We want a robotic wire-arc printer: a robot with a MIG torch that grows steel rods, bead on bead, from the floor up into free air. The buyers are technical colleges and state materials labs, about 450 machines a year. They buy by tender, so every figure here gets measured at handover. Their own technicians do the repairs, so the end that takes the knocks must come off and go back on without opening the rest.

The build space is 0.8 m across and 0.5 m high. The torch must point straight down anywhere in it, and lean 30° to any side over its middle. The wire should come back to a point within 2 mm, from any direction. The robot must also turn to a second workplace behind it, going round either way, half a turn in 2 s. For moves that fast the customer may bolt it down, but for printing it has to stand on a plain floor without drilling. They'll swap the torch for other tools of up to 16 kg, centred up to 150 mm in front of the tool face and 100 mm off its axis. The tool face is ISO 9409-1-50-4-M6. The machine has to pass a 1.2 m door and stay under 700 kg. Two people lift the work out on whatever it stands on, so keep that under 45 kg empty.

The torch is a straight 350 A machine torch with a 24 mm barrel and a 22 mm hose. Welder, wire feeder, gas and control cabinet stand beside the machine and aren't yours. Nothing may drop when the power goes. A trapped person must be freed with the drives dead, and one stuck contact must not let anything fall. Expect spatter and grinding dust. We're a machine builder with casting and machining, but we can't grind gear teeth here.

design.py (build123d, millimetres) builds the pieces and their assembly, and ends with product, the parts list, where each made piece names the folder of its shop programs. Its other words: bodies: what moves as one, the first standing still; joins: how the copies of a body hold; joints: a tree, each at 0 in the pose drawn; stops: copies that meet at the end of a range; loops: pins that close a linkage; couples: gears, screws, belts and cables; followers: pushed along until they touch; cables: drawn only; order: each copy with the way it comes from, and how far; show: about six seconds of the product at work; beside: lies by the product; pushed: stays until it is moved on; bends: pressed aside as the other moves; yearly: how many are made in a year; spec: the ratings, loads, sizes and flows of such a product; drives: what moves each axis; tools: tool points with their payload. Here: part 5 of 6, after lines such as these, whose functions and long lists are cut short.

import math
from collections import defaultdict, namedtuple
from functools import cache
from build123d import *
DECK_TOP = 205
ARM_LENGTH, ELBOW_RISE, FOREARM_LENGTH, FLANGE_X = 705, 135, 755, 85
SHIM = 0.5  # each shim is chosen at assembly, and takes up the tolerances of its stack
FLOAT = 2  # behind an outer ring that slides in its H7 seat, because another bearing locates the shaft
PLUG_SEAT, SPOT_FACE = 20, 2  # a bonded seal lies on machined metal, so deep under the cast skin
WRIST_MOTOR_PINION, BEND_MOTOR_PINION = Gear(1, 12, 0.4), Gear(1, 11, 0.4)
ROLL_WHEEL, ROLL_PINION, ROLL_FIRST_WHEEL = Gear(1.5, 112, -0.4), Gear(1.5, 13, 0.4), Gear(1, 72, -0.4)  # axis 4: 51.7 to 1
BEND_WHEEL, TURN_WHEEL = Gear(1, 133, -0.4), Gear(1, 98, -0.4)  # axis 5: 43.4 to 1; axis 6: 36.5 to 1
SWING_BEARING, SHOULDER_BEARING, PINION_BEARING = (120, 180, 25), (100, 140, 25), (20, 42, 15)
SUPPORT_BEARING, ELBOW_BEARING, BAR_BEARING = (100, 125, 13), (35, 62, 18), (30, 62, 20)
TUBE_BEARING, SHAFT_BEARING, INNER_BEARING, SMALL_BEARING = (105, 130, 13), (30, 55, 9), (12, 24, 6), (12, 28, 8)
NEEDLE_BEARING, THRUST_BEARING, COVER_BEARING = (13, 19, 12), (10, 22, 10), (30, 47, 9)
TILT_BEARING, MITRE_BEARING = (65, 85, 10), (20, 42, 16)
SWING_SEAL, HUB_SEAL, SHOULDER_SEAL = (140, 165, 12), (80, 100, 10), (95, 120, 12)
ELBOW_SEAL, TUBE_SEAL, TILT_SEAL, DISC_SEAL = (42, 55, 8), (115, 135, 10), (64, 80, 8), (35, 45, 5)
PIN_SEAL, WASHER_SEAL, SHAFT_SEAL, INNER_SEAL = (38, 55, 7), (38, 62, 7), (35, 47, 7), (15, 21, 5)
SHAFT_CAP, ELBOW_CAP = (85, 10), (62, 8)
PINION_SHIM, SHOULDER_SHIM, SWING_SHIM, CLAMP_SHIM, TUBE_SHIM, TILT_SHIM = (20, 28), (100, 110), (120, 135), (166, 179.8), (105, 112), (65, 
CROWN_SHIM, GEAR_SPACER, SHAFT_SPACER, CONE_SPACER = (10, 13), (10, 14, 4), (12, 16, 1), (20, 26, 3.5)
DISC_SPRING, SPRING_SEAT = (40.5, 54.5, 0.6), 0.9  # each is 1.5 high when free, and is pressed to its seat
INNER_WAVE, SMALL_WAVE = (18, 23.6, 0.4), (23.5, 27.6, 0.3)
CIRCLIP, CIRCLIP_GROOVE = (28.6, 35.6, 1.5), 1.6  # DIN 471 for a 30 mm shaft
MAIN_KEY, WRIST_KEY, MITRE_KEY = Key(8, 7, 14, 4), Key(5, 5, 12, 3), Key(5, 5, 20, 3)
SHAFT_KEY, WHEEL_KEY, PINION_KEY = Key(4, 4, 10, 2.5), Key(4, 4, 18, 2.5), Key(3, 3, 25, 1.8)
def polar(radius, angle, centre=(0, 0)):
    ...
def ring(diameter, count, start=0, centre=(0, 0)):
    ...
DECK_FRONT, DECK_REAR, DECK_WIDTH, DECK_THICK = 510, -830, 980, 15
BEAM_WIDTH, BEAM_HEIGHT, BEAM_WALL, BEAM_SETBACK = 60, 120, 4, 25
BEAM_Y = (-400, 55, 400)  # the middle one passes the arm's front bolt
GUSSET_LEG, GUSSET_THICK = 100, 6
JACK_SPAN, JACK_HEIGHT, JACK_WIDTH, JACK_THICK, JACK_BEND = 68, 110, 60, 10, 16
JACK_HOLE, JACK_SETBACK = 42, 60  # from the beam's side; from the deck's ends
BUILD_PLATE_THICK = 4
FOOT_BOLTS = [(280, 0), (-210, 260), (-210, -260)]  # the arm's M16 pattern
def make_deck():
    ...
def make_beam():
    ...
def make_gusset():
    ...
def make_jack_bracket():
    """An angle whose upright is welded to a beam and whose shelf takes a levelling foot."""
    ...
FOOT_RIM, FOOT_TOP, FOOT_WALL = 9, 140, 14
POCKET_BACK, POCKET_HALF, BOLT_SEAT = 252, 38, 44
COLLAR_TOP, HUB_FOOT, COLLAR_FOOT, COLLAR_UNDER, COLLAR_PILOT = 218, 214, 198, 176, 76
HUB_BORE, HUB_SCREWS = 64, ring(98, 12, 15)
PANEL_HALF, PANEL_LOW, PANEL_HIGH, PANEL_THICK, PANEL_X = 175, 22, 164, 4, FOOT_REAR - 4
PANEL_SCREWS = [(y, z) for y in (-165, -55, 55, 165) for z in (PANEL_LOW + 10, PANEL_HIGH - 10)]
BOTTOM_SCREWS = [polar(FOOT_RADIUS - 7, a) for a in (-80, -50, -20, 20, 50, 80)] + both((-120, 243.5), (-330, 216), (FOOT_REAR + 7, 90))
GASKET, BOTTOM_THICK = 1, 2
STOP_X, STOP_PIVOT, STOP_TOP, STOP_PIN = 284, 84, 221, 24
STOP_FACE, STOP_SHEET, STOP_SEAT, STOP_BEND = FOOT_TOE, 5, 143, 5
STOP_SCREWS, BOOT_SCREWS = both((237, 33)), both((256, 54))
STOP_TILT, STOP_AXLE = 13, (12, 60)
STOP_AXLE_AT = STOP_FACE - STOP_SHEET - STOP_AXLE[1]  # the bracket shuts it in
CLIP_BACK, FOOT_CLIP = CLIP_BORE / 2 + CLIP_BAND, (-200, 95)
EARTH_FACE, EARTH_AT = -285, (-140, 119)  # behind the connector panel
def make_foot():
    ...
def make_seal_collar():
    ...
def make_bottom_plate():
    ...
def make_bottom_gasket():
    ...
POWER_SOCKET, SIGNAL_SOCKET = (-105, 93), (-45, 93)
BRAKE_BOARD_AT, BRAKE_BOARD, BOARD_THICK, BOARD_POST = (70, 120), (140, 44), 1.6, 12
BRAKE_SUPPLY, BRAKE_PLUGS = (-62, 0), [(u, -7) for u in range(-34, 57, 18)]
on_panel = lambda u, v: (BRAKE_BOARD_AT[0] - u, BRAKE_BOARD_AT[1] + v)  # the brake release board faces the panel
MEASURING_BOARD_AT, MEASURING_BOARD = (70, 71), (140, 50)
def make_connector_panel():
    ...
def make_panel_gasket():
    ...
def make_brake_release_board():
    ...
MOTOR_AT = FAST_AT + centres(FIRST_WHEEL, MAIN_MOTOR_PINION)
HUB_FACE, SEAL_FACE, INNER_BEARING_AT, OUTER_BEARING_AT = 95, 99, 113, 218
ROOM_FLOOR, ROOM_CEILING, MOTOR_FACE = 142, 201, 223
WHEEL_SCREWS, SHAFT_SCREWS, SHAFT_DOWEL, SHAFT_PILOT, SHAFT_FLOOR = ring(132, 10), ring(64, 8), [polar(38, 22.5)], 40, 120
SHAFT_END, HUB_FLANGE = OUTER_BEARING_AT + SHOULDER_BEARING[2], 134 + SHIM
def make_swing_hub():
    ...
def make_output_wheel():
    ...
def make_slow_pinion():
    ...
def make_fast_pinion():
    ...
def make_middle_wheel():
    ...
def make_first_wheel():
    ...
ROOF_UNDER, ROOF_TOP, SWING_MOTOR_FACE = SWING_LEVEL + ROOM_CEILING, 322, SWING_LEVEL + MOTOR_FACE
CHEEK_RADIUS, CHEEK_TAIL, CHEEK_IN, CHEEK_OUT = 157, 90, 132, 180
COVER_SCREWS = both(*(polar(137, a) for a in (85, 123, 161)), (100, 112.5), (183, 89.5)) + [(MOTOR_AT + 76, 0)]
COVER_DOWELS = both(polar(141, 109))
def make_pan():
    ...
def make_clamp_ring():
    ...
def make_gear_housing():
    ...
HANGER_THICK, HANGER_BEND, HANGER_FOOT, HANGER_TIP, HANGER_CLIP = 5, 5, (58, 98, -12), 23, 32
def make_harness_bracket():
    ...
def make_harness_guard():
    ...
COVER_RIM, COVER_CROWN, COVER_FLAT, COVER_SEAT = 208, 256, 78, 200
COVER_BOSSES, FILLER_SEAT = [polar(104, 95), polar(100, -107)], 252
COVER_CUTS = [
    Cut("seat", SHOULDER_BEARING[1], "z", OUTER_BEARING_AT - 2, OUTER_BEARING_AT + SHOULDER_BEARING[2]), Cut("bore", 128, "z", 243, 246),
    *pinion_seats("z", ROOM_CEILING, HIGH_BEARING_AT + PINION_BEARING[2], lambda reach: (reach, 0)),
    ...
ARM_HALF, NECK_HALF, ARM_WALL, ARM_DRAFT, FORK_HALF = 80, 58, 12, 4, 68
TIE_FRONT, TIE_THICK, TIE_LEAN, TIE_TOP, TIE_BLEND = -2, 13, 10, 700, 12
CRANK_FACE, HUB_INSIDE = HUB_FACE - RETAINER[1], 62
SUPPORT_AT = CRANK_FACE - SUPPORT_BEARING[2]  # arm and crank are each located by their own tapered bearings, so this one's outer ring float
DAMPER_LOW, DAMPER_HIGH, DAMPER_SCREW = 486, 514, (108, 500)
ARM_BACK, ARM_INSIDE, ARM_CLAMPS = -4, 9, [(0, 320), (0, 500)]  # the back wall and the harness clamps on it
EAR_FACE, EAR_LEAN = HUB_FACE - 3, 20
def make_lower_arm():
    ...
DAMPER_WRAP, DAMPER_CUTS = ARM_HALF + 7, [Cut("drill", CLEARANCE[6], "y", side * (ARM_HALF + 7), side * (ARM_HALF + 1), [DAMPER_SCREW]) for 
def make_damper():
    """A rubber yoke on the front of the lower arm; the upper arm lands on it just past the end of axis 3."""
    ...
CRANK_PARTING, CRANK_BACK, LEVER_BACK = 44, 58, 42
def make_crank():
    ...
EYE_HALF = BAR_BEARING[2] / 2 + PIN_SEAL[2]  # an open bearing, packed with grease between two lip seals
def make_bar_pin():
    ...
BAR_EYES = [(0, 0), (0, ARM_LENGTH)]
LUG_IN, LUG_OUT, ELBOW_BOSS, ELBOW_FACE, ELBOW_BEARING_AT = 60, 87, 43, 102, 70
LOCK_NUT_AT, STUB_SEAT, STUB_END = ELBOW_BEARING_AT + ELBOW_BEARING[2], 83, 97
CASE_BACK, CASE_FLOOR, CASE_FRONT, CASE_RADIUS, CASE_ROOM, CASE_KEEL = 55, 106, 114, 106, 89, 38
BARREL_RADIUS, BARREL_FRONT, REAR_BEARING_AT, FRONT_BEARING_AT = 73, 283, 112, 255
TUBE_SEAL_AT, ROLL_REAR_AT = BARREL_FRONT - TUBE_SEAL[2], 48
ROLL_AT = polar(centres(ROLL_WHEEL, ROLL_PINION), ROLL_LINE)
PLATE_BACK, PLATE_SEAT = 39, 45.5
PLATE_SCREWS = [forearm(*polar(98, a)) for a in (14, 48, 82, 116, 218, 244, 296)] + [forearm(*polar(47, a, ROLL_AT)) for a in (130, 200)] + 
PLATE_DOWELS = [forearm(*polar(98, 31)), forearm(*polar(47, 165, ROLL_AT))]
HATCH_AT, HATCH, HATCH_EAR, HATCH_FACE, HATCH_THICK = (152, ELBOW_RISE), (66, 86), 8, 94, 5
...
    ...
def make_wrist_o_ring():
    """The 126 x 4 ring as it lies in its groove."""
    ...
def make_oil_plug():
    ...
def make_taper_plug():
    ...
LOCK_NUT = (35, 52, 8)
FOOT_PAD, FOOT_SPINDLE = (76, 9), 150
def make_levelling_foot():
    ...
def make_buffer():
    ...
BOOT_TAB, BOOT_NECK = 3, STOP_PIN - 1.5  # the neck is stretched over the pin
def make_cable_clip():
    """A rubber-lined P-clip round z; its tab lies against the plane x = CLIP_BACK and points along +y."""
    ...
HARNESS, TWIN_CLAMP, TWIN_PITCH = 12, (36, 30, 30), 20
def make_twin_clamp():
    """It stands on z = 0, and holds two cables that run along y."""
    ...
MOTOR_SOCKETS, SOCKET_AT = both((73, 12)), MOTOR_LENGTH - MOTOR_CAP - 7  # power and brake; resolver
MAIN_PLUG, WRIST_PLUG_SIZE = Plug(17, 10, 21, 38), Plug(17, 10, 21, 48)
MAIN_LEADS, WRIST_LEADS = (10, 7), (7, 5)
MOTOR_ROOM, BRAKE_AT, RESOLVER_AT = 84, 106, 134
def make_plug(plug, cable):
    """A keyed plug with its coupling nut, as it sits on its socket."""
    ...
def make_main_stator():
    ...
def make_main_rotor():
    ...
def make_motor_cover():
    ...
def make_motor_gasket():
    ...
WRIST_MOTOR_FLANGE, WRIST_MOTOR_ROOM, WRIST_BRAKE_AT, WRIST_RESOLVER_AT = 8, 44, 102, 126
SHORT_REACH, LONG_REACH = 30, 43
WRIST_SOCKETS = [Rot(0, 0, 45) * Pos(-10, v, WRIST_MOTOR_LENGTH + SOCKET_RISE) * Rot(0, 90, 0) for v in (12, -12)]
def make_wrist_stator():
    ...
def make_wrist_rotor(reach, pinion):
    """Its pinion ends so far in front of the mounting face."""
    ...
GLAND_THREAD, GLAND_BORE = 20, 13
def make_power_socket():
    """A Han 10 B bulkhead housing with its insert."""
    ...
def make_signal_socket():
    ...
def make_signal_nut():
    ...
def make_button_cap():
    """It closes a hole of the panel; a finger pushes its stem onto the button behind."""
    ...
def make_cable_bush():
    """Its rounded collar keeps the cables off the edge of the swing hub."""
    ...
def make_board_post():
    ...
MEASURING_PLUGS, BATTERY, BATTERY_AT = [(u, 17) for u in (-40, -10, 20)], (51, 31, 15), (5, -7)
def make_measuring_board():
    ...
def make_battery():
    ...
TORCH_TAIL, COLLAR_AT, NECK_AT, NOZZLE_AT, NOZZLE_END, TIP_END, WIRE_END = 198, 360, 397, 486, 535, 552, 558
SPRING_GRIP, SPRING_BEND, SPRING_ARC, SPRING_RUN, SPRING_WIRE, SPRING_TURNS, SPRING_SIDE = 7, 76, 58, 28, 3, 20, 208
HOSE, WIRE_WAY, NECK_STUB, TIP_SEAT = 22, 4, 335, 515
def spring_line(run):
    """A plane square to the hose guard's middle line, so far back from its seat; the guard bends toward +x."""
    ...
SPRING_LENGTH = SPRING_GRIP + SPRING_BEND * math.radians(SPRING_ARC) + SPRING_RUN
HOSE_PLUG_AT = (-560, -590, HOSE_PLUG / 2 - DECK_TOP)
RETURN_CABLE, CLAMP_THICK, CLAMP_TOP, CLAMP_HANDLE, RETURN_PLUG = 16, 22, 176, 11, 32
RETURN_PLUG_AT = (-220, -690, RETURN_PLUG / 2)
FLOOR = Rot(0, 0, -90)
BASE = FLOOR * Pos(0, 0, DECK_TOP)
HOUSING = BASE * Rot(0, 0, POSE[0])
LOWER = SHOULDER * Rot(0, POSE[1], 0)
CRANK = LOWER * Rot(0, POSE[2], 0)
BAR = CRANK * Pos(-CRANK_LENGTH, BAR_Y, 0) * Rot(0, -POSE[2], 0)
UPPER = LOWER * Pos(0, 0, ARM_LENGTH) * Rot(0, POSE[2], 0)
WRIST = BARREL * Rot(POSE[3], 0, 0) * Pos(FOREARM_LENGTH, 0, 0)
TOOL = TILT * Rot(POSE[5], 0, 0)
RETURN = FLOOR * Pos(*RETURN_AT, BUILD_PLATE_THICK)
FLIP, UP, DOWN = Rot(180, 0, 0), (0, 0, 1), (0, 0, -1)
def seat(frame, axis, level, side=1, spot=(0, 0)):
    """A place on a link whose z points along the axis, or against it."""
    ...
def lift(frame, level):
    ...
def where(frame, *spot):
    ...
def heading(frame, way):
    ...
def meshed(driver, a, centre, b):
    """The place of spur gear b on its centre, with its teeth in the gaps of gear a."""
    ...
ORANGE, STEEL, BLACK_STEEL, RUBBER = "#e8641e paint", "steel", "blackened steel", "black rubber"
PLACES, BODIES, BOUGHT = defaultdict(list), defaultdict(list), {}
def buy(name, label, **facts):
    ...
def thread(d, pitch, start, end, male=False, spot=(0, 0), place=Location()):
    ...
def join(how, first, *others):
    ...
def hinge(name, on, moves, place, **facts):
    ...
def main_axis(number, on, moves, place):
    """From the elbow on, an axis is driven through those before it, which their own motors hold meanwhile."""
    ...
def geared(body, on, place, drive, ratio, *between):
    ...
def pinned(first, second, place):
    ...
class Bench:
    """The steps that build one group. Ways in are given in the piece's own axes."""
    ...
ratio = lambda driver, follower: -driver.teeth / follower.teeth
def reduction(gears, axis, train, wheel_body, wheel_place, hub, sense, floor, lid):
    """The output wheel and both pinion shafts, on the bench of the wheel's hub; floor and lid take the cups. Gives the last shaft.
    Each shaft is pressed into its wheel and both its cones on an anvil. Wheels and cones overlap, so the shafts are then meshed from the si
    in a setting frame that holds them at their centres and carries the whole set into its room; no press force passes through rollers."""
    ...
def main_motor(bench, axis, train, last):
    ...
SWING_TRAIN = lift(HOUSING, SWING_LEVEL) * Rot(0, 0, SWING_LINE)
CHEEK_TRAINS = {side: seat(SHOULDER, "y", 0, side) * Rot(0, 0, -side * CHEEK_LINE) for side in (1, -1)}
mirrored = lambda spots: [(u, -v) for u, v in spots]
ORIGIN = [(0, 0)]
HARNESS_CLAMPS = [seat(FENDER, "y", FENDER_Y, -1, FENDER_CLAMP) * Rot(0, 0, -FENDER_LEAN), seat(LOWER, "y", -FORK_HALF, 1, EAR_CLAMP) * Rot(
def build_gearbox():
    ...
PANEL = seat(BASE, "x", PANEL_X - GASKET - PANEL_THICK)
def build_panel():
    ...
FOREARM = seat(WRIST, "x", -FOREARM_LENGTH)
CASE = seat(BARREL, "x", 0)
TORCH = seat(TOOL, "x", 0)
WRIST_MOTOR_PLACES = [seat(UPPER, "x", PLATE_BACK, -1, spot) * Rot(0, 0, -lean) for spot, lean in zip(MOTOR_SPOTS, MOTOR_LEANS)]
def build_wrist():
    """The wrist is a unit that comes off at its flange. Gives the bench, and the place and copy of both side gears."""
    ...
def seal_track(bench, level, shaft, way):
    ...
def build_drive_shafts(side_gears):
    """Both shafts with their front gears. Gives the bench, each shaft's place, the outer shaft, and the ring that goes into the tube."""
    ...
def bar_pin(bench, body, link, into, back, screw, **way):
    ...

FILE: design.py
def build_upper_arm():
    bench, body = Bench("upper arm"), "upper arm"
    wrist, side_gears = build_wrist()
    drive_shafts, shafts, outer, front_ring = build_drive_shafts(side_gears)
    housing = bench.fit("Upper housing", body, UPPER)
    pin = bar_pin(bench, body, UPPER, housing, LEVER_BACK, 20, path=[(0, 0, 36), (0, -120, 0)])
    bench.buffer(body, UPPER * LEVER_BUFFER)
    front, _ = bench.bearing(TUBE_BEARING, lift(CASE, FRONT_BEARING_AT), "forearm", body, housing=housing)
    bench.seal(TUBE_SEAL, body, lift(CASE, BARREL_FRONT) * FLIP, housing, DOWN, 40)
    tube = bench.fit("Forearm tube", "forearm", FOREARM, UP, 220, into=front)
    bench.bearing(TUBE_BEARING, lift(CASE, REAR_BEARING_AT), "forearm", body, DOWN, 120, tube, housing)
    roll_centre = CASE * Pos(*ROLL_AT)
    roll_place = meshed(FOREARM, ROLL_WHEEL, roll_centre, ROLL_PINION)
    roll_end, _ = bench.bearing(SMALL_BEARING, lift(roll_centre, ROLL_BEARING_AT), "roll pinion", body, DOWN, housing=housing)
    bench.seal(SHAFT_SEAL, "forearm", lift(FOREARM, SHAFT_SEALS[1]), tube)
    bench.take(drive_shafts, FOREARM, UP, 600)
    join("press", front_ring, tube)
    seal_track(bench, SEAL_TRACKS[0], outer, DOWN)
    bench.seal(SHAFT_SEAL, "forearm", lift(FOREARM, SHAFT_SEALS[0]) * FLIP, tube, UP, 140)
    front_spring, rear_spring, nested = lift(FOREARM, SPRINGS_END) * FLIP, lift(FOREARM, SPRINGS_AT), DISC_SPRING[2]
    for place, way in ((front_spring, UP), (lift(front_spring, nested), UP), (lift(rear_spring, nested), DOWN), (rear_spring, DOWN)):
        bench.fit(buy("Disc spring", "ball bearing disc spring 54.5x40.5x0.6, 1.5 high when free", material="spring steel", finish=BLACK_STEEL, flexible=True), "forearm", place, way, 120)
    bench.bearing(SHAFT_BEARING, lift(FOREARM, SHAFT_BEARINGS[0]), "outer shaft", "forearm", DOWN, 120, outer)
    bench.key(OUTER_KEYS[0][0], "outer shaft", shafts["bend"], OUTER_END, OUTER_KEYS[0][1], outer, path=[(10, 0, 0), (0, 0, -80)])
    bench.shim(TUBE_SHIM, "forearm", lift(FOREARM, REAR_BEARING_AT - SHIM), DOWN)
    roll_wheel = bench.fit("Roll wheel", "forearm", FOREARM, DOWN, into=tube)
    bench.screws(6, 35, "forearm", lift(FOREARM, ROLL_WEB) * FLIP, ROLL_SCREWS)
    bend_wheel = bench.fit("Bend wheel", "bend wheel", shafts["bend"], DOWN)
    bench.fit(buy("Circlip", f"circlip DIN 471 {OUTER_END}x{CIRCLIP[2]}", material="spring steel", finish=BLACK_STEEL, flexible=True), "outer shaft", lift(shafts["bend"], CIRCLIP_AT - CIRCLIP[2]), DOWN, 60)
    group = Bench("roll pinion")
    roll_pinion = group.fit("Roll pinion", "roll pinion", roll_place, into=roll_end)
    group.key(SHAFT_KEY, "roll pinion", roll_place, ROLL_FIRST_BORE, ROLL_KEY, roll_pinion)
    roll_first = group.fit("Roll first wheel", "roll pinion", roll_place, DOWN, into=roll_pinion)
    group.bearing(SMALL_BEARING, lift(roll_centre, ROLL_REAR_AT), "roll pinion", body, DOWN, shaft=roll_pinion)
    bench.take(group, CASE, DOWN)
    turn_wheel = bench.fit("Turn wheel", "turn wheel", shafts["turn"], DOWN)
    bench.end_screw("inner shaft", lift(FOREARM, TURN_WHEEL_SHAPE.start) * FLIP)
    rear = lambda level: seat(UPPER, "x", level, -1)
    bench.dowels(6, 16, body, rear(CASE_BACK), mirrored(PLATE_DOWELS), housing)
    plate = Bench("motor plate")
    plate.fit("Motor plate", body, UPPER)
    plate.wave_washer(SMALL_WAVE, body, lift(roll_centre, ROLL_REAR_AT - FLOAT), UP, 40)
    bench.take(plate, UPPER, (-1, 0, 0), 60)
    bench.screws(6, 20, body, rear(PLATE_SEAT), mirrored(PLATE_SCREWS), ORANGE)
    bench.plug(body, seat(UPPER, "x", PLATE_BACK, -1, CASE_PLUGS[1]))
    bench.plug(body, seat(UPPER, "x", CASE_FRONT + 8 - SPOT_FACE, 1, CASE_PLUGS[0]))
    bench.dowels(8, 16, "forearm", lift(FOREARM, WRIST_FACE), WRIST_DOWELS, tube)
    bench.take(wrist, FOREARM, UP, 80)
    for spot in mirrored(WRIST_FASTENERS):
        face, path = lift(FOREARM, FLANGE_BACK) * FLIP, [(0, 0, 35), (*spot, 0)]  # the screws lie inside the O-ring, and are sealed under their heads
        bench.fit(buy("Bonded seal", "bonded seal washer 8.7x14x1, NBR on steel", material="steel", finish=ORANGE), "forearm", face * Pos(*spot), path=path)
        bench.screws(8, 30, "forearm", lift(face, BONDED_SEAL[2]), [spot], ORANGE, path=path)
    main_axis(4, body, "forearm", CASE)
    geared("roll pinion", body, roll_place, "axis 4", ratio(ROLL_WHEEL, ROLL_PINION), roll_pinion, roll_wheel)
    for name in shafts:
        hinge(f"{name} wheel", body, f"{name} wheel", CASE)
    trains = ((4, "roll pinion", roll_place, ROLL_FIRST_WHEEL, roll_first), (5, "bend wheel", shafts["bend"], BEND_WHEEL, bend_wheel), (6, "turn wheel", shafts["turn"], TURN_WHEEL, turn_wheel))
    for (axis, drive, wheel_place, gear, wheel), place in zip(trains, WRIST_MOTOR_PLACES):
        rotor_name, pinion = ("Long wrist rotor", BEND_MOTOR_PINION) if axis == 5 else ("Wrist rotor", WRIST_MOTOR_PINION)
        rotor_place = meshed(wheel_place, gear, place, pinion) * FLIP
        bench.o_ring(34.2, 3, body, lift(place, -1.15))
        rotor = bench.motor(axis, "Wrist", body, place, rotor_name, rotor_place)
        geared(f"rotor {axis}", body, rotor_place, drive, -ratio(gear, pinion), rotor, wheel)
        bench.screws(6, 20, body, lift(place, WRIST_MOTOR_FLANGE), ring(WRIST_MOTOR_BOLTS, 4, 45), ORANGE, washers=True, travel=190)
    bench.many("Hood post", body, [seat(UPPER, "x", PLATE_BACK, -1, spot) for spot in HOOD_POSTS], UP, 180)
    hood = Bench("hood")
    hood.fit("Hood", body, UPPER)
    hood.many(buy("Cable gland", "cable gland M20x1.5", material="PA6", finish=ORANGE, threads=[thread(GLAND_THREAD, 1.5, 0, -10, True)]), body, [seat(UPPER, "x", HOOD_FRONT, 1, spot) for spot in HOOD_GLANDS])
    hood.many(buy("Gland nut", "gland lock nut M20x1.5", material="brass", finish="nickel", threads=[thread(GLAND_THREAD, 1.5, 0, 3)]), body, [seat(UPPER, "x", GLAND_SEAT, -1, spot) for spot in HOOD_GLANDS])
    bench.take(hood, UPPER, (-1, 0, 0), 90)
    bench.screws(8, 150, body, rear(HOOD_SEAT), mirrored(HOOD_POSTS), washers=True)
    for place in WRIST_MOTOR_PLACES:
        bench.plugs(("Wrist motor plug", "Wrist resolver plug"), WRIST_PLUG_SIZE, WRIST_LEADS, body, [place * socket for socket in WRIST_SOCKETS], path=[(0, 0, WRIST_PLUG_SIZE.engaged + 1), (-60, 0, 0)])
    bench.fit("Hood lid", body, seat(UPPER, "x", HOOD_BACK - HOOD_LID), DOWN, 40)
    bench.screws(5, 12, body, rear(HOOD_BACK - HOOD_LID), mirrored(HOOD_SCREWS), ORANGE)
    hatch = seat(UPPER, "y", HATCH_FACE, 1, HATCH_AT)
    bench.fit("Hatch gasket", body, hatch, UP, 40)
    bench.fit("Hatch", body, lift(hatch, GASKET), UP, 40)
    bench.screws(6, 16, body, seat(UPPER, "y", HATCH_FACE + GASKET + HATCH_THICK), mirrored(HATCH_SCREWS), ORANGE)
    return bench, housing, pin


def build_arms():
    bench, crank_group, bar_group = Bench("arms"), Bench("crank"), Bench("parallel bar")
    arm = bench.fit("Lower arm", "lower arm", LOWER)
    for spot, place in zip(ARM_CLAMPS[::-1], HARNESS_CLAMPS[::-1]):
        bench.twin_clamp("lower arm", place, ARM_INSIDE - ARM_BACK, 45, ORANGE, path=[(0, 0, 20), (0, -spot[1] - 200, 0)])
    bench.twin_clamp("lower arm", HARNESS_CLAMPS[1], EAR_FACE - FORK_HALF, 55, ORANGE, path=[(0, 0, 20), (0, -350, 0)])
    crank = crank_group.fit("Crank", "crank", CRANK)
    pins = [bar_pin(crank_group, "crank", CRANK, crank, CRANK_BACK, 40)]
    bench.take(crank_group, CRANK, path=[(0, FORK_HALF - HUB_FACE - 1, 0), (-260, 0, 0)])
    bench.bearing(SUPPORT_BEARING, seat(CRANK, "y", SUPPORT_AT), "crank", "lower arm", shaft=crank)
    bench.fit("Damper", "lower arm", LOWER, (1, 0, 0), 80)
    upper, housing, pin = build_upper_arm()
    bench.take(upper, UPPER, UP, 220)
    for side in (1, -1):
        bench.screws(6, 20, "lower arm", seat(LOWER, "y", side * DAMPER_WRAP, side, DAMPER_SCREW), ORIGIN, "zinc steel", washers=True)
        place = seat(LOWER, "y", 0, side, (0, ARM_LENGTH))
        stub = bench.fit("Stub shaft", "lower arm", place)
        bench.screws(12, 60, "lower arm", lift(place, STUB_SEAT), ORIGIN)
        bench.seal(ELBOW_SEAL, "upper arm", lift(place, LUG_IN + 1), housing)
        bench.bearing(ELBOW_BEARING, lift(place, ELBOW_BEARING_AT), "lower arm", "upper arm", shaft=stub, housing=housing)
        bench.fit(buy("Lock nut", "lock nut KM7 M35x1.5", material="steel", finish=STEEL, threads=[thread(LOCK_NUT[0], 1.5, 0, LOCK_NUT[2])]), "lower arm", lift(place, LOCK_NUT_AT))
        bench.fit(buy("Elbow cap", "NBR end cap 62x8", material="rubber NBR", finish=ORANGE), "upper arm", lift(place, ELBOW_FACE - ELBOW_CAP[1]), into=housing)
    bar = bar_group.fit("Parallel bar", "parallel bar", BAR)
    eyes = list(zip(BAR_EYES, ("crank", "upper arm"), pins + [pin]))
    for eye, body, pin in eyes:
        bar_group.seal(PIN_SEAL, "parallel bar", seat(BAR, "y", EYE_HALF, -1, eye), bar, DOWN)
        bar_group.bearing(BAR_BEARING, seat(BAR, "y", BAR_BEARING[2] / 2, -1, eye), body, "parallel bar", shaft=pin, housing=bar)
        bar_group.seal(WASHER_SEAL, "parallel bar", seat(BAR, "y", -EYE_HALF, 1, eye), bar, DOWN)
    bench.take(bar_group, BAR, path=[(0, -28, 0), (-220, 0, 0)])
    for eye, body, _ in eyes:
        place = seat(BAR, "y", -BAR_BEARING[2] / 2, -1, eye)
        bench.fit("Locking washer", body, place, path=[(0, 0, WASHER_SEAL[2] + 2), (-120, 0, 0)])
        bench.screws(8, 20, body, lift(place, WASHER_SEAL[2]), ORIGIN, sunk=True)
    main_axis(2, "gear housing", "lower arm", seat(LOWER, "y", 0))
    main_axis(3, "lower arm", "upper arm", seat(UPPER, "y", 0))
    hinge("crank", "gear housing", "crank", seat(CRANK, "y", 0))
    hinge("parallel bar", "crank", "parallel bar", seat(BAR, "y", 0))
    pinned("parallel bar", "upper arm", seat(BAR, "y", 0, 1, BAR_EYES[1]))
    return bench, arm, crank


def build_manipulator():
    bench, body = Bench("manipulator"), "gear housing"
    bench.fit("Foot", "base", BASE)
    bench.screws(6, 12, "base", seat(BASE, "x", EARTH_FACE, -1, EARTH_AT), ORIGIN, "zinc steel", washers=True, travel=160)  # the arm's earth
    bench.clip("base", BASE * Plane((FOOT_CLIP[0], 0, FOOT_CLIP[1]), x_dir=UP, z_dir=(-1, 0, 0)).location, 16, (-1, 0, 0), 130)
    bench.fit("Seal collar", "base", BASE)
    gearbox, housing = build_gearbox()
    bench.take(gearbox, BASE)
    bench.screws(12, 60, "base", lift(BASE, COLLAR_UNDER) * FLIP, mirrored(HUB_SCREWS), washers=True, travel=260)
    bench.fit("Panel gasket", "base", lift(PANEL, PANEL_THICK), DOWN, 60)
    bench.take(build_panel(), PANEL, DOWN)
    bench.screws(5, 16, "base", PANEL * FLIP, mirrored(PANEL_SCREWS))
    bench.fit("Bottom gasket", "base", lift(BASE, FOOT_RIM - GASKET), DOWN, 40)
    bench.fit("Bottom plate", "base", lift(BASE, FOOT_RIM - GASKET - BOTTOM_THICK), DOWN, 40)
    bench.screws(5, 12, "base", lift(BASE, FOOT_RIM - GASKET - BOTTOM_THICK) * FLIP, mirrored(BOTTOM_SCREWS))
    arms, arm, crank = build_arms()
    bench.take(arms, BASE, UP, 380)
    for axis, side, moving, link, hub in ((2, -1, "lower arm", LOWER, arm), (3, 1, "crank", CRANK, crank)):
        train, place = CHEEK_TRAINS[side], seat(link, "y", 0, side)
        bench.dowels(10, 24, moving, lift(place, HUB_FACE), SHAFT_DOWEL, hub)
        if moving == "crank":
            bench.fit("Retaining disc", moving, lift(place, CRANK_FACE), UP, 120)
        bench.seal(SHOULDER_SEAL, body, lift(train, SEAL_FACE + 1), housing, UP, 120)
        gears, cover = Bench(f"gear set {axis}"), Bench(f"cover {axis} with cups")
        floor, lid = dict(housing=housing, cup_on=bench), dict(housing=cover.fit("Shoulder cover", body, train), cup_on=cover)
        shaft = gears.fit("Output shaft", moving, place)
        gears.bearing(SHOULDER_BEARING, lift(train, INNER_BEARING_AT), moving, body, DOWN, shaft=shaft, **floor)
        last = reduction(gears, axis, train, moving, place, shaft, side, floor, lid)
        gears.shim(SHOULDER_SHIM, moving, lift(place, OUTER_BEARING_AT - SHIM))
        gears.bearing(SHOULDER_BEARING, lift(train, OUTER_BEARING_AT), moving, body, shaft=shaft, **lid)
        bench.take(gears, train, UP, 130)
        bench.screws(12, 50, moving, lift(place, SHAFT_FLOOR), SHAFT_SCREWS, travel=200)
        bench.fit(buy("Shaft cap", "NBR end cap 85x10", material="rubber NBR", finish=RUBBER), moving, lift(place, SHAFT_END - SHAFT_CAP[1]), UP, 40, into=shaft)  # keeps the oil from those screws' holes
        bench.dowels(8, 20, body, lift(train, CHEEK_OUT), COVER_DOWELS, housing)
        bench.take(cover, train)
        bench.screws(10, 35, body, lift(train, COVER_SEAT), COVER_SCREWS, ORANGE, travel=120)
        bench.plug(body, train * Pos(*FILLER[0], FILLER_SEAT))
        main_motor(bench, axis, train, last)
    return bench


def build_platform():
    bench, under = Bench("platform"), DECK_TOP - DECK_THICK
    deck = bench.fit("Deck", "base", lift(FLOOR, under))
    beams = bench.many("Beam", "base", [FLOOR * Pos(DECK_REAR + BEAM_SETBACK, y, under - BEAM_HEIGHT / 2) for y in BEAM_Y], DOWN, 40)
    join("weld", deck, *beams)
    for x in (DECK_FRONT - JACK_SETBACK, DECK_REAR + JACK_SETBACK):
        for beam, y, side in zip(beams, BEAM_Y, (1, 1, -1)):
            place = FLOOR * Plane((x, y + side * BEAM_WIDTH / 2, under), x_dir=(0, side, 0), z_dir=(-side, 0, 0)).location
            join("weld", bench.fit("Gusset", "base", lift(place, -GUSSET_THICK / 2), (0.6, 0.8, 0), 100), beam, deck)
        for beam, side in ((beams[0], -1), (beams[2], 1)):
            place = FLOOR * Pos(x, side * (BEAM_Y[2] + BEAM_WIDTH / 2), under - JACK_HEIGHT) * Rot(0, 0, side * 90)
            join("weld", bench.fit("Jack bracket", "base", place, (1, 0, 0)), beam)
            hole, jack = place * Pos(JACK_HOLE, 0, 0), Bench(f"jack {len(PLACES['Jack bracket'])}")
            jack.fit(buy("Levelling foot", "levelling foot M16x150", material="steel", finish="zinc steel", threads=[thread(16, 2, 20, FOOT_SPINDLE, True)]), "base", lift(hole, JACK_HEIGHT - under))
            jack.many(buy("Nut M16", "ISO4032 M16", finish="zinc steel"), "base", [lift(hole, -NUT[16][1])])
            bench.take(jack, hole, DOWN, 90)
            bench.many("Nut M16", "base", [lift(hole, JACK_THICK)], path=[(0, 0, 70), (80, 0, 0)])
    return bench


def build_cell():
    bench = Bench("cell")
    bench.take(build_platform(), BASE)
    bench.take(build_manipulator(), BASE)
    bench.screws(16, 80, "base", lift(BASE, BOLT_SEAT), FOOT_BOLTS[:1], "zinc steel", washers=True, travel=190)
    for bolt in FOOT_BOLTS[1:]:
        bench.screws(16, 80, "base", lift(BASE, BOLT_SEAT), [bolt], "zinc steel", washers=True, path=[(0, 0, 110), (*bolt, 0)])
    bench.nuts(16, "base", [BASE * Pos(*bolt, -DECK_THICK) * FLIP for bolt in FOOT_BOLTS])
    pivot = BASE * Pos(STOP_X, 0, STOP_PIVOT)
    bench.fit("Stop pin", "stop pin", pivot, UP, 160)
    axle = buy("Stop axle", f"hardened pull dowel ISO 8735 {STOP_AXLE[0]}x{STOP_AXLE[1]}, sliding fit", material="steel", finish=STEEL)
    bench.fit(axle, "base", seat(BASE, "x", STOP_AXLE_AT, 1, (0, STOP_PIVOT)), UP, 80)
    bench.fit("Stop bracket", "base", BASE, UP, 180)
    bench.screws(8, 20, "base", lift(BASE, STOP_SEAT + STOP_SHEET), STOP_SCREWS, "zinc steel")
    boot = bench.fit(buy("Stop boot", "NBR lever bellows 108x50x24 for a 24 mm rod", material="rubber NBR", finish=RUBBER), "base", BASE * Pos(STOP_X, 0, STOP_SEAT + STOP_SHEET))
    bench.screws(4, 8, "base", lift(BASE, STOP_SEAT + STOP_SHEET + BOOT_TAB), BOOT_SCREWS, "zinc steel", washers=True)
    hinge("stop pin", "base", "stop pin", seat(pivot, "x", 0), range=[-STOP_TILT, STOP_TILT], holds_by=[boot, "Stop pin-1"])

    bench.fit("Torch bracket", "tool", TOOL, (1, 0, 0), 40)
    bench.screws(6, 30, "tool", lift(TORCH, BRACKET_BASE), TOOL_SCREWS, "zinc steel", washers=True)
    clamps = bench.many("Torch clamp", "tool", [TOOL * Pos(x, 0, 0) for x in CLAMPS_AT], DOWN, 70)
    label = "straight MIG machine torch 350 A for 1.2 mm wire"
    parts = (("Torch barrel", 260, "phenolic", "#4a201a plastic", [thread(16, 1, NECK_STUB, COLLAR_AT)]), ("Torch insulator", 10, "PTFE", "#d8c4b0 plastic", []),
             ("Torch neck", 480, "brass", "brass", [thread(16, 1, NECK_STUB + 1, COLLAR_AT, True), thread(13, 1, NOZZLE_AT, TIP_SEAT, True), thread(6, 1, TIP_SEAT - 9, TIP_SEAT)]),
             ("Gas nozzle", 60, "copper", "copper", [thread(13, 1, NOZZLE_AT, TIP_SEAT)]), ("Contact tip", 15, "copper", "copper", [thread(6, 1, TIP_SEAT - 8, TIP_SEAT, True)]))
    barrel, *_ = bench.unit([(buy(name, label, grams=grams, material=material, finish=finish, threads=threads), "tool", TORCH) for name, grams, material, finish, threads in parts], TORCH, UP, 180)
    join("clamp", barrel, *clamps)
    bolts = [(x + CLAMP_LENGTH / 2, z) for x in CLAMPS_AT for z in CLAMP_BOLTS]
    bench.screws(6, 45, "tool", seat(TOOL, "y", -CLAMP_HALF, -1), bolts, "zinc steel")
    bench.fit(buy("Hose guard", "kink spring for a 22 mm torch hose", material="spring steel", finish="chrome"), "tool", TORCH * Rot(0, 0, SPRING_SIDE), path=[(0, 0, -SPRING_GRIP - SPRING_WIRE / 2 - 0.2), (120, 0, 0)], into=barrel)

    bench.fit(buy("Hose plug", "Euro torch connector 350 A", grams=260, material="brass", finish="black plastic"), "base", seat(BASE, "x", HOSE_PLUG_AT[0], -1, HOSE_PLUG_AT[1:]), (0, -1, 0), 60)
    plate = bench.fit("Build plate", "base", FLOOR, (1, 0, 0), 600)
    lug = bench.fit("Return lug", "base", seat(RETURN, "y", BUILD_PLATE_THICK / 2, -1), (0, 1, 0), 60)
    join("weld", lug, plate)
    join("clamp", lug, bench.fit(buy("Return clamp", "sprung brass welding earth clamp 400 A", grams=520, material="brass", finish="brass"), "base", RETURN, UP, 60))
    bench.fit(buy("Return plug", "DIX 50 welding cable plug 400 A", grams=150, material="brass", finish=RUBBER), "base", seat(FLOOR, "x", RETURN_PLUG_AT[0], -1, RETURN_PLUG_AT[1:]), (0, -1, 0), 60)
    join("rests", bench.fit(buy("Printed rods", "printed steel rods", material="steel", finish="#5a5048 paint", prop=True), "base", FLOOR, (0, 1, 0), 700), plate)
    return bench.steps


ORDER = build_cell()


# ================================================================ cables
LINKS = {"base": BASE, "gear housing": HOUSING, "lower arm": LOWER, "parallel bar": BAR, "upper arm": UPPER, "forearm": WRIST, "tool": TOOL}


def via(body, spot, way=None, frame=None):
    frame = frame or LINKS[body]
    return [body, where(frame, *spot), way and heading(frame, Vector(*way).normalized())]


def cable(d, *stops):
    """Where a stop gives no way, the cable runs on smoothly between its neighbours."""
    leg = lambda k: (Vector(*stops[k + 1][1]) - Vector(*stops[k][1])).normalized()
    return {"d": d, "finish": RUBBER, "through": [[body, spot, way or [round(v, 4) for v in (leg(k - 1) + leg(k)).normalized()]] for k, (body, spot, way) in enumerate(stops)]}


AHEAD, BACK = (1, 0, 0), (-1, 0, 0)
PLUG_TOP = PANEL_THICK + BOARD_POST + 13
BUNDLE_RADIUS, UPPER_CLIP = 13, SWING_MOTOR_FACE - 2 + HANGER_CLIP


def riser(start, angle):
    """From a socket or board in the foot through both clips; between them 0.45 m of the bundle lies free, and takes the twist of axis 1."""
    (u, v), (clip_x, clip_z) = polar(BUNDLE_RADIUS, angle), FOOT_CLIP
    return [via("base", start, UP, PANEL), via("base", (clip_x - 10, v, clip_z - u), AHEAD), via("base", (clip_x + 10, v, clip_z - u), AHEAD), via("base", (-70, v, clip_z - u), AHEAD), via("base", (u, v, COLLAR_UNDER), UP),
            via("gear housing", (u, v, UPPER_CLIP - 10), UP), via("gear housing", (u, v, UPPER_CLIP + 8), UP)]


def power_start(lead):
    """Leads 1 to 3 go to the main motors, and 4 is the wrist's harness."""
    return POWER_SOCKET[0], POWER_SOCKET[1] + 15 * lead - 37, 18

def main_lead(axis, signal):
    """Power and brake from the power socket, or the resolver's lead from the measuring board."""
    start = (MEASURING_BOARD_AT[0] + MEASURING_PLUGS[axis - 1][0] - 6, MEASURING_BOARD_AT[1] + MEASURING_PLUGS[0][1], PLUG_TOP) if signal else power_start(axis)
    motor = {1: SWING_TRAIN, 2: CHEEK_TRAINS[-1], 3: CHEEK_TRAINS[1]}[axis] * Pos(MOTOR_AT, 0, MOTOR_FACE)
    up = 11 * signal
    if axis == 1:
        way = [((-55, up - 6, 404), BACK), ((-230, 22 - up, 380 - 2 * up), None), ((-300 - up, 100 + 2 * up, 368 - up), None)]
    elif axis == 2:  # behind the harness guard
        way = [((-45, up - 24, 405), (-10, -1, 0)), ((-131, -41, 390 + up), (-5, -8, -1)), ((-146, -185, 380 + up), None), ((-104 - 2 * up, -245, 340 + up), None)]
    else:
        way = [((-40 - up, 46 - 2 * up, 424), None), ((-146, 120, 398 + up), (0, 1, 0)), ((-146, 185, 380 + up), None), ((-104, 245, 340 - up), None)]
    ends = [via("gear housing", (*MOTOR_SOCKETS[signal], SOCKET_AT - level), UP, motor) for level in (MAIN_PLUG.length + 4, MAIN_PLUG.length - 15)]
    return cable(MAIN_LEADS[signal], *riser(start, {1: (194, 154), 2: (276, 234), 3: (114, 74)}[axis][signal]), *(via("gear housing", *stop) for stop in way), *ends)


def wrist_harness(signal):
    """Power and brakes, or resolvers, of axes 4 to 6: under the bar's sweep, up behind the guard, across the shoulder axis, where its slack lies, up the lower arm, and over the elbow to the hood."""
    start = (MEASURING_BOARD_AT[0] + MEASURING_PLUGS[2][0] + 6, MEASURING_BOARD_AT[1] + MEASURING_PLUGS[0][1], PLUG_TOP) if signal else power_start(4)
    side, gland = 1 if signal else -1, HOOD_GLANDS[signal]
    y, lane, (guard, ear, *arm) = 8 * side, side * TWIN_PITCH / 2, HARNESS_CLAMPS
    held = lambda body, clamp, across: [via(body, (across, end, TWIN_CLAMP[2] / 2), (0, 1, 0), clamp) for end in (-18, 18)]
    under = [((-3, -31, 410), (-6, -8, 3)), ((-32, -55, 433), (-7, -3, 7))] if not signal else [((20, -21, 411), (1, -9, 4)), ((-12, -63, 435), (-8, -2, 5))]
    slack = [via("gear housing", (15 + y, -54, 610 - y), (9, 0, 3)), via("lower arm", (20 + y, -54, -8 - y), (9, 0, 4))]
    clamped = [*held("gear housing", guard, lane), *slack, *held("lower arm", ear, -lane), via("lower arm", (62 + y, y - 26, 210), (-2, 3, 10)), *(stop for clamp in arm for stop in held("lower arm", clamp, lane))]
    over = [((-10, 30, 54), (-0.3, 0.9, 0.35))] if not signal else [((8, 26, 55), (0, 0.8, 0.6)), ((-6, 86, 58), (-0.6, 0.8, -0.25))]
    return cable(HARNESS, *riser(start, 28 if signal else 332), *(via("gear housing", *stop) for stop in under), *clamped,
                 via("lower arm", (42 + y, y, 615), (-0.1, 0, 1)), via("lower arm", (20 + y, y, TIE_TOP - 20), (-0.1, 0, 1)), *(via("upper arm", *stop) for stop in over),
                 via("upper arm", (HOOD_FRONT + 26, *gland), BACK), via("upper arm", (HOOD_FRONT - 12, *gland), BACK))


HOOD_WAYS = {(0, 0): [((-128, 34, 78), (2, -9, 4))], (0, 1): [((-135, 30, 82), (1, -9, 4))],
             (2, 0): [((-123, 48, 85), (5, -3, 8)), ((-115, -8, 124), (-1, -9, 4))], (2, 1): [((-134, 53, 75), (-1, -9, 5)), ((-133, 5, 103), (1, -9, 5))]}


def hood_lead(motor, signal):
    """Behind its gland a harness loses its sheath, and its cores run on to their plugs in three screened sleeves."""
    start, socket = (HOOD_FRONT - 11, *polar(4, 120 * motor - 130, HOOD_GLANDS[signal])), WRIST_MOTOR_PLACES[motor] * WRIST_SOCKETS[signal]
    ends = [via("upper arm", (0, 0, WRIST_PLUG_SIZE.length - depth), DOWN, socket) for depth in (0, 15)]
    return cable(WRIST_LEADS[signal], via("upper arm", start, BACK), *(via("upper arm", *stop) for stop in HOOD_WAYS.get((motor, signal), ())), *ends)


def brake_lead(axis):
    """From the brake release board into the sheath of that motor's cable, just behind the power socket."""
    u, v, _ = power_start(min(axis, 4))
    start = on_panel(*BRAKE_PLUGS[axis - 1])
    return cable(3, via("base", (*start, PLUG_TOP - 3), UP, PANEL), via("base", (start[0] - 20, start[1], 48 + 3 * axis), BACK, PANEL), via("base", (u + 22, v, 30 + axis), BACK, PANEL), via("base", (u + 4, v, 44 + axis), UP, PANEL))


def panel_lead(d, start, end, height):
    return cable(d, via("base", start, UP, PANEL), via("base", ((start[0] + end[0]) / 2, (start[1] + end[1]) / 2, height), None, PANEL), via("base", end, DOWN, PANEL))


GUARD = TORCH * Rot(0, 0, SPRING_SIDE)
HOSE_ARCH = ((912, -56, 30), (933, -142, 21), (775, -150, 56), (556, -130, 156), (381, -70, 240), (250, 10, 287), (140, 95, 275), (62, 175, 160), (-74, 155, -44))
RETURN_WAY = ((632, -410, 225), (575, -415, 160), (545, -480, 50), (450, -590, 12), (260, -700, 12), (140, -775, 12), (10, -760, 12), (-100, -700, 14))
CABLES = [
    *(main_lead(axis, signal) for axis in (1, 2, 3) for signal in (0, 1)), *(wrist_harness(signal) for signal in (0, 1)), *(hood_lead(motor, signal) for motor in range(3) for signal in (0, 1)),
    panel_lead(7, (*SIGNAL_SOCKET, 20), (MEASURING_BOARD_AT[0] + MEASURING_PLUGS[0][0] + 6, MEASURING_BOARD_AT[1] + MEASURING_PLUGS[0][1], PLUG_TOP), 68),
    panel_lead(6, (POWER_SOCKET[0] + 12, POWER_SOCKET[1] + 27, 18), (*on_panel(*BRAKE_SUPPLY), PLUG_TOP - 3), 86), *(brake_lead(axis) for axis in range(1, 7)),
    {**cable(5, via("base", (POWER_SOCKET[0] - 12, POWER_SOCKET[1] + 27, 18), UP, PANEL), via("base", (EARTH_FACE - 7, *EARTH_AT), AHEAD)), "finish": "green plastic"},
    cable(RETURN_CABLE, via("base", (0, CLAMP_HANDLE, CLAMP_TOP - 15), UP, RETURN), *(via("base", spot, None, FLOOR) for spot in RETURN_WAY), via("base", RETURN_PLUG_AT, BACK, FLOOR)),
    cable(HOSE, *(via("tool", (0, 0, 0), DOWN, GUARD * spring_line(run)) for run in (SPRING_GRIP, SPRING_LENGTH / 2, SPRING_LENGTH)), *(via("upper arm", spot) for spot in HOSE_ARCH),
          via("parallel bar", (-2, 95, 450)), via("parallel bar", (-2, 5, 290)), via("parallel bar", (40, -110, 215)), via("gear housing", (95, -290, 730)), via("gear housing", (60, -420, 580)),
          via("base", (-130, -500, 240)), via("base", (-300, -580, -90)), via("base", HOSE_PLUG_AT, BACK))]

if __name__ == "__main__":
    assembly = Compound(children=[
        *[at * make_deck() for at in PLACES["Deck"]],  # Deck
        *[at * make_beam() for at in PLACES["Beam"]],  # Beam
        *[at * make_gusset() for at in PLACES["Gusset"]],  # Gusset
        *[at * make_jack_bracket() for at in PLACES["Jack bracket"]],  # Jack bracket
        *[at * make_levelling_foot() for at in PLACES["Levelling foot"]],  # Levelling foot
        *[at * make_nut(16) for at in PLACES["Nut M16"]],  # Nut M16
        *[at * make_foot() for at in PLACES["Foot"]],  # Foot
        *[at * make_ring(*WASHER[6]) for at in PLACES["Bright washer M6"]],  # Bright washer M6
        *[at * make_cap_screw(6, 12) for at in PLACES["Bright screw M6x12"]],  # Bright screw M6x12
        *[at * make_cable_clip() for at in PLACES["Cable clip"]],  # Cable clip
        *[at * make_cap_screw(6, 16) for at in PLACES["Bright screw M6x16"]],  # Bright screw M6x16
        *[at * make_seal_collar() for at in PLACES["Seal collar"]],  # Seal collar
        *[at * make_pan() for at in PLACES["Pan"]],  # Pan
        *[at * make_inner_ring(*SWING_BEARING) for at in PLACES["Swing bearing inner ring"]],  # Swing bearing inner ring
        *[at * make_outer_ring(*SWING_BEARING) for at in PLACES["Swing bearing outer ring"]],  # Swing bearing outer ring
        *[at * make_shim(*CLAMP_SHIM) for at in PLACES["Shim 166x179.8"]],  # Shim 166x179.8
        *[at * make_clamp_ring() for at in PLACES["Clamp ring"]],  # Clamp ring
        *[at * make_lip_seal(*SWING_SEAL) for at in PLACES["Lip seal 140x165x12"]],  # Lip seal 140x165x12
        *[at * make_cap_screw(6, 35) for at in PLACES["Screw M6x35"]],  # Screw M6x35
        *[at * make_shim(*SWING_SHIM) for at in PLACES["Shim 120x135"]],  # Shim 120x135
        *[at * make_swing_hub() for at in PLACES["Swing hub"]],  # Swing hub
        *[at * make_inner_ring(*PINION_BEARING) for at in PLACES["Pinion bearing inner ring"]],  # Pinion bearing inner ring
        *[at * make_cup(*PINION_BEARING) for at in PLACES["Pinion bearing outer ring"]],  # Pinion bearing outer ring
        *[at * make_output_wheel() for at in PLACES["Output wheel"]],  # Output wheel
        *[at * make_cap_screw(10, 30) for at in PLACES["Screw M10x30"]],  # Screw M10x30
        *[at * make_fast_pinion() for at in PLACES["Fast pinion"]],  # Fast pinion
        *[at * make_key(MAIN_KEY) for at in PLACES["Key 8x7x14"]],  # Key 8x7x14
        *[at * make_first_wheel() for at in PLACES["First wheel"]],  # First wheel
        *[at * make_slow_pinion() for at in PLACES["Slow pinion"]],  # Slow pinion
        *[at * make_middle_wheel() for at in PLACES["Middle wheel"]],  # Middle wheel
        *[at * make_shim(*PINION_SHIM) for at in PLACES["Shim 20x28"]],  # Shim 20x28
        *[at * make_grease_ring() for at in PLACES["Grease ring"]],  # Grease ring
        *[at * make_dowel(8, 20) for at in PLACES["Dowel 8x20"]],  # Dowel 8x20
        *[at * make_gear_housing() for at in PLACES["Gear housing"]],  # Gear housing
        *[at * make_cap_screw(8, 30) for at in PLACES["Painted screw M8x30"]],  # Painted screw M8x30
        *[at * make_oil_plug() for at in PLACES["Oil plug"]],  # Oil plug
        *[at * make_taper_plug() for at in PLACES["Taper plug"]],  # Taper plug
        *[at * make_buffer() for at in PLACES["Buffer"]],  # Buffer
        *[at * make_lip_seal(*HUB_SEAL) for at in PLACES["Lip seal 80x100x10"]],  # Lip seal 80x100x10
        *[at * make_cable_bush() for at in PLACES["Cable bush"]],  # Cable bush
        *[at * make_harness_bracket() for at in PLACES["Harness bracket"]],  # Harness bracket
        *[at * make_cap_screw(6, 16) for at in PLACES["Screw M6x16"]],  # Screw M6x16
        *[at * make_cap_screw(6, 10) for at in PLACES["Bright screw M6x10"]],  # Bright screw M6x10
        *[at * make_harness_guard() for at in PLACES["Harness guard"]],  # Harness guard
        *[at * make_cap_screw(8, 16) for at in PLACES["Screw M8x16"]],  # Screw M8x16
        *[at * make_sunk_screw(6, 35) for at in PLACES["Sunk screw M6x35"]],  # Sunk screw M6x35
        *[at * make_o_ring(109.5, 3) for at in PLACES["O-ring 109.5x3"]],  # O-ring 109.5x3
        *[at * make_main_stator() for at in PLACES["Main motor stator"]],  # Main motor stator
        *[at * make_main_rotor() for at in PLACES["Main motor rotor"]],  # Main motor rotor
        *[at * make_ring(20.1, MOTOR_ROOM, 24) for at in PLACES["Main motor brake"]],  # Main motor brake
        *[at * make_ring(20.1, MOTOR_ROOM, 14) for at in PLACES["Main motor resolver"]],  # Main motor resolver
        *[at * make_ring(*WASHER[8]) for at in PLACES["Painted washer M8"]],  # Painted washer M8
        *[at * make_cap_screw(8, 25) for at in PLACES["Painted screw M8x25"]],  # Painted screw M8x25
        *[at * make_motor_gasket() for at in PLACES["Motor gasket"]],  # Motor gasket
        *[at * make_motor_cover() for at in PLACES["Motor cover"]],  # Motor cover
        *[at * make_cap_screw(5, 16) for at in PLACES["Painted screw M5x16"]],  # Painted screw M5x16
        *[at * make_cap_screw(6, 12) for at in PLACES["Painted screw M6x12"]],  # Painted screw M6x12
        *[at * make_plug(MAIN_PLUG, MAIN_LEADS[0]) for at in PLACES["Motor plug"]],  # Motor plug
        *[at * make_plug(MAIN_PLUG, MAIN_LEADS[1]) for at in PLACES["Resolver plug"]],  # Resolver plug
        *[at * make_ring(*WASHER[12]) for at in PLACES["Washer M12"]],  # Washer M12
        *[at * make_cap_screw(12, 60) for at in PLACES["Screw M12x60"]],  # Screw M12x60
        *[at * make_panel_gasket() for at in PLACES["Panel gasket"]],  # Panel gasket
        *[at * make_connector_panel() for at in PLACES["Connector panel"]],  # Connector panel
        *[at * make_button_cap() for at in PLACES["Button cap"]],  # Button cap
        *[at * make_power_socket() for at in PLACES["Power socket"]],  # Power socket
        *[at * make_cap_screw(4, 8) for at in PLACES["Screw M4x8"]],  # Screw M4x8
        *[at * make_signal_socket() for at in PLACES["Signal socket"]],  # Signal socket
        *[at * make_signal_nut() for at in PLACES["Signal socket nut"]],  # Signal socket nut
        *[at * make_board_post() for at in PLACES["Board post"]],  # Board post
        *[at * make_brake_release_board() for at in PLACES["Brake release board"]],  # Brake release board
        *[at * make_measuring_board() for at in PLACES["Measuring board"]],  # Measuring board
        *[at * make_battery() for at in PLACES["Backup battery"]],  # Backup battery
        *[at * make_cap_screw(3, 6) for at in PLACES["Screw M3x6"]],  # Screw M3x6
        *[at * make_cap_screw(5, 16) for at in PLACES["Screw M5x16"]],  # Screw M5x16
        *[at * make_bottom_gasket() for at in PLACES["Bottom gasket"]],  # Bottom gasket
        *[at * make_bottom_plate() for at in PLACES["Bottom plate"]],  # Bottom plate
        *[at * make_cap_screw(5, 12) for at in PLACES["Screw M5x12"]],  # Screw M5x12
        *[at * make_lower_arm() for at in PLACES["Lower arm"]],  # Lower arm
        *[at * make_twin_clamp() for at in PLACES["Twin clamp"]],  # Twin clamp
        *[at * make_sunk_screw(6, 45) for at in PLACES["Painted sunk screw M6x45"]],  # Painted sunk screw M6x45
        *[at * make_sunk_screw(6, 55) for at in PLACES["Painted sunk screw M6x55"]],  # Painted sunk screw M6x55
        *[at * make_crank() for at in PLACES["Crank"]],  # Crank
        *[at * make_bar_pin() for at in PLACES["Bar pin"]],  # Bar pin
        *[at * make_sunk_screw(8, 40) for at in PLACES["Sunk screw M8x40"]],  # Sunk screw M8x40
        *[at * make_inner_ring(*SUPPORT_BEARING) for at in PLACES["Support bearing inner ring"]],  # Support bearing inner ring
        *[at * make_outer_ring(*SUPPORT_BEARING) for at in PLACES["Support bearing outer ring"]],  # Support bearing outer ring
        *[at * make_damper() for at in PLACES["Damper"]],  # Damper
        *[at * make_wrist_housing() for at in PLACES["Wrist housing"]],  # Wrist housing
        *[at * make_lip_seal(*TILT_SEAL) for at in PLACES["Lip seal 64x80x8"]],  # Lip seal 64x80x8
        *[at * make_tilt_housing() for at in PLACES["Tilt housing"]],  # Tilt housing
        *[at * make_spindle() for at in PLACES["Spindle"]],  # Spindle
        *[at * make_spacer(*CONE_SPACER) for at in PLACES["Spacer 20x26x3.5"]],  # Spacer 20x26x3.5
        *[at * make_nose_ring() for at in PLACES["Nose ring"]],  # Nose ring
        *[at * make_key(WRIST_KEY) for at in PLACES["Key 5x5x12"]],  # Key 5x5x12
        *[at * make_lip_seal(*DISC_SEAL) for at in PLACES["Lip seal 35x45x5"]],  # Lip seal 35x45x5
        *[at * make_sunk_screw(4, 16) for at in PLACES["Sunk screw M4x16"]],  # Sunk screw M4x16
        *[at * make_tool_disc() for at in PLACES["Tool disc"]],  # Tool disc
        *[at * make_end_washer() for at in PLACES["End washer"]],  # End washer
        *[at * make_sunk_screw(6, 16) for at in PLACES["Sunk screw M6x16"]],  # Sunk screw M6x16
        *[at * make_mitre_driver() for at in PLACES["Mitre driver"]],  # Mitre driver
        *[at * make_inner_ring(*MITRE_BEARING) for at in PLACES["Mitre bearing inner ring"]],  # Mitre bearing inner ring
        *[at * make_outer_ring(*MITRE_BEARING) for at in PLACES["Mitre bearing outer ring"]],  # Mitre bearing outer ring
        *[at * make_key(MITRE_KEY) for at in PLACES["Key 5x5x20"]],  # Key 5x5x20
        *[at * make_mitre_carrier() for at in PLACES["Mitre carrier"]],  # Mitre carrier
        *[at * make_trunnion() for at in PLACES["Trunnion"]],  # Trunnion
        *[at * make_shim(*TILT_SHIM) for at in PLACES["Shim 65x70"]],  # Shim 65x70
        *[at * make_inner_ring(*TILT_BEARING) for at in PLACES["Tilt bearing inner ring"]],  # Tilt bearing inner ring
        *[at * make_outer_ring(*TILT_BEARING) for at in PLACES["Tilt bearing outer ring"]],  # Tilt bearing outer ring
        *[at * make_sunk_screw(5, 30) for at in PLACES["Sunk screw M5x30"]],  # Sunk screw M5x30
        *[at * make_cartridge() for at in PLACES["Cartridge"]],  # Cartridge
        *[at * make_needle_bearing() for at in PLACES["Needle bearing"]],  # Needle bearing
        *[at * make_inner_ring(*THRUST_BEARING) for at in PLACES["Cartridge bearing inner ring"]],  # Cartridge bearing inner ring
        *[at * make_outer_ring(*THRUST_BEARING) for at in PLACES["Cartridge bearing outer ring"]],  # Cartridge bearing outer ring
        *[at * make_crown_pinion() for at in PLACES["Crown pinion"]],  # Crown pinion
        *[at * make_shim(*CROWN_SHIM) for at in PLACES["Shim 10x13"]],  # Shim 10x13
        *[at * make_spacer(*GEAR_SPACER) for at in PLACES["Spacer 10x14x4"]],  # Spacer 10x14x4
        *[at * make_key(PINION_KEY) for at in PLACES["Key 3x3x25"]],  # Key 3x3x25
        *[at * make_crown_wheel() for at in PLACES["Crown wheel"]],  # Crown wheel
        *[at * make_crown_hub() for at in PLACES["Crown hub"]],  # Crown hub
        *[at * make_sunk_screw(5, 40) for at in PLACES["Sunk screw M5x40"]],  # Sunk screw M5x40
        *[at * make_side_cover() for at in PLACES["Side cover"]],  # Side cover
        *[at * make_ring(*WASHER[6]) for at in PLACES["Painted washer M6"]],  # Painted washer M6
        *[at * make_cap_screw(6, 16) for at in PLACES["Painted screw M6x16"]],  # Painted screw M6x16
        *[at * make_inner_ring(*COVER_BEARING) for at in PLACES["Wrist bearing inner ring"]],  # Wrist bearing inner ring
        *[at * make_outer_ring(*COVER_BEARING) for at in PLACES["Wrist bearing outer ring"]],  # Wrist bearing outer ring
        *[at * make_dowel(4, 10) for at in PLACES["Dowel 4x10"]],  # Dowel 4x10
        *[at * make_far_cover() for at in PLACES["Far cover"]],  # Far cover
        *[at * make_cap_screw(4, 16) for at in PLACES["Painted screw M4x16"]],  # Painted screw M4x16
        *[at * make_inner_ring(*SMALL_BEARING) for at in PLACES["Small bearing inner ring"]],  # Small bearing inner ring
        *[at * make_outer_ring(*SMALL_BEARING) for at in PLACES["Small bearing outer ring"]],  # Small bearing outer ring
        *[at * make_cartridge_plate() for at in PLACES["Cartridge plate"]],  # Cartridge plate
        *[at * make_sunk_screw(4, 10) for at in PLACES["Sunk screw M4x10"]],  # Sunk screw M4x10
        *[at * make_side_gear() for at in PLACES["Side gear"]],  # Side gear
        *[at * make_bend_side_gear() for at in PLACES["Bend side gear"]],  # Bend side gear
        *[at * make_ring(*LARGE_WASHER) for at in PLACES["Large washer"]],  # Large washer
        *[at * make_inner_shaft() for at in PLACES["Inner shaft"]],  # Inner shaft
        *[at * make_lip_seal(*INNER_SEAL) for at in PLACES["Lip seal 15x21x5"]],  # Lip seal 15x21x5
        *[at * make_inner_ring(*INNER_BEARING) for at in PLACES["Inner shaft bearing inner ring"]],  # Inner shaft bearing inner ring
        *[at * make_outer_ring(*INNER_BEARING) for at in PLACES["Inner shaft bearing outer ring"]],  # Inner shaft bearing outer ring
        *[at * make_wave_washer(*INNER_WAVE) for at in PLACES["Wave washer 18x23.6x0.4"]],  # Wave washer 18x23.6x0.4
        *[at * make_spacer(*SHAFT_SPACER) for at in PLACES["Spacer 12x16x1"]],  # Spacer 12x16x1
        *[at * make_key(WHEEL_KEY) for at in PLACES["Key 4x4x18"]],  # Key 4x4x18
        *[at * make_key(SHAFT_KEY) for at in PLACES["Key 4x4x10"]],  # Key 4x4x10
        *[at * make_turn_gear() for at in PLACES["Turn gear"]],  # Turn gear
        *[at * make_outer_shaft() for at in PLACES["Outer shaft"]],  # Outer shaft
        *[at * make_seal_track() for at in PLACES["Seal track"]],  # Seal track
        *[at * make_lip_seal(*SHAFT_SEAL) for at in PLACES["Lip seal 35x47x7"]],  # Lip seal 35x47x7
        *[at * make_inner_ring(*SHAFT_BEARING) for at in PLACES["Drive shaft bearing inner ring"]],  # Drive shaft bearing inner ring
        *[at * make_outer_ring(*SHAFT_BEARING) for at in PLACES["Drive shaft bearing outer ring"]],  # Drive shaft bearing outer ring
        *[at * make_bend_gear() for at in PLACES["Bend gear"]],  # Bend gear
        *[at * make_wrist_o_ring() for at in PLACES["Wrist O-ring"]],  # Wrist O-ring
        *[at * make_upper_housing() for at in PLACES["Upper housing"]],  # Upper housing
        *[at * make_sunk_screw(8, 20) for at in PLACES["Sunk screw M8x20"]],  # Sunk screw M8x20
        *[at * make_inner_ring(*TUBE_BEARING) for at in PLACES["Tube bearing inner ring"]],  # Tube bearing inner ring
        *[at * make_outer_ring(*TUBE_BEARING) for at in PLACES["Tube bearing outer ring"]],  # Tube bearing outer ring
        *[at * make_lip_seal(*TUBE_SEAL) for at in PLACES["Lip seal 115x135x10"]],  # Lip seal 115x135x10
        *[at * make_forearm_tube() for at in PLACES["Forearm tube"]],  # Forearm tube
        *[at * make_disc_spring() for at in PLACES["Disc spring"]],  # Disc spring
        *[at * make_shim(*TUBE_SHIM) for at in PLACES["Shim 105x112"]],  # Shim 105x112
        *[at * make_roll_wheel() for at in PLACES["Roll wheel"]],  # Roll wheel
        *[at * make_dowel(8, 16) for at in PLACES["Dowel 8x16"]],  # Dowel 8x16
        *[at * make_ring(*BONDED_SEAL) for at in PLACES["Bonded seal"]],  # Bonded seal
        *[at * make_bend_wheel() for at in PLACES["Bend wheel"]],  # Bend wheel
        *[at * make_circlip() for at in PLACES["Circlip"]],  # Circlip
        *[at * make_roll_pinion() for at in PLACES["Roll pinion"]],  # Roll pinion
        *[at * make_roll_first_wheel() for at in PLACES["Roll first wheel"]],  # Roll first wheel
        *[at * make_turn_wheel() for at in PLACES["Turn wheel"]],  # Turn wheel
        *[at * make_dowel(6, 16) for at in PLACES["Dowel 6x16"]],  # Dowel 6x16
        *[at * make_motor_plate() for at in PLACES["Motor plate"]],  # Motor plate
        *[at * make_wave_washer(*SMALL_WAVE) for at in PLACES["Wave washer 23.5x27.6x0.3"]],  # Wave washer 23.5x27.6x0.3
        *[at * make_cap_screw(6, 20) for at in PLACES["Painted screw M6x20"]],  # Painted screw M6x20
        *[at * make_o_ring(34.2, 3) for at in PLACES["O-ring 34.2x3"]],  # O-ring 34.2x3
        *[at * make_wrist_stator() for at in PLACES["Wrist motor stator"]],  # Wrist motor stator
        *[at * make_wrist_rotor(SHORT_REACH, WRIST_MOTOR_PINION) for at in PLACES["Wrist rotor"]],  # Wrist rotor
        *[at * make_ring(10.1, WRIST_MOTOR_ROOM, 20) for at in PLACES["Wrist motor brake"]],  # Wrist motor brake
        *[at * make_ring(10.1, WRIST_MOTOR_ROOM, 12) for at in PLACES["Wrist motor resolver"]],  # Wrist motor resolver
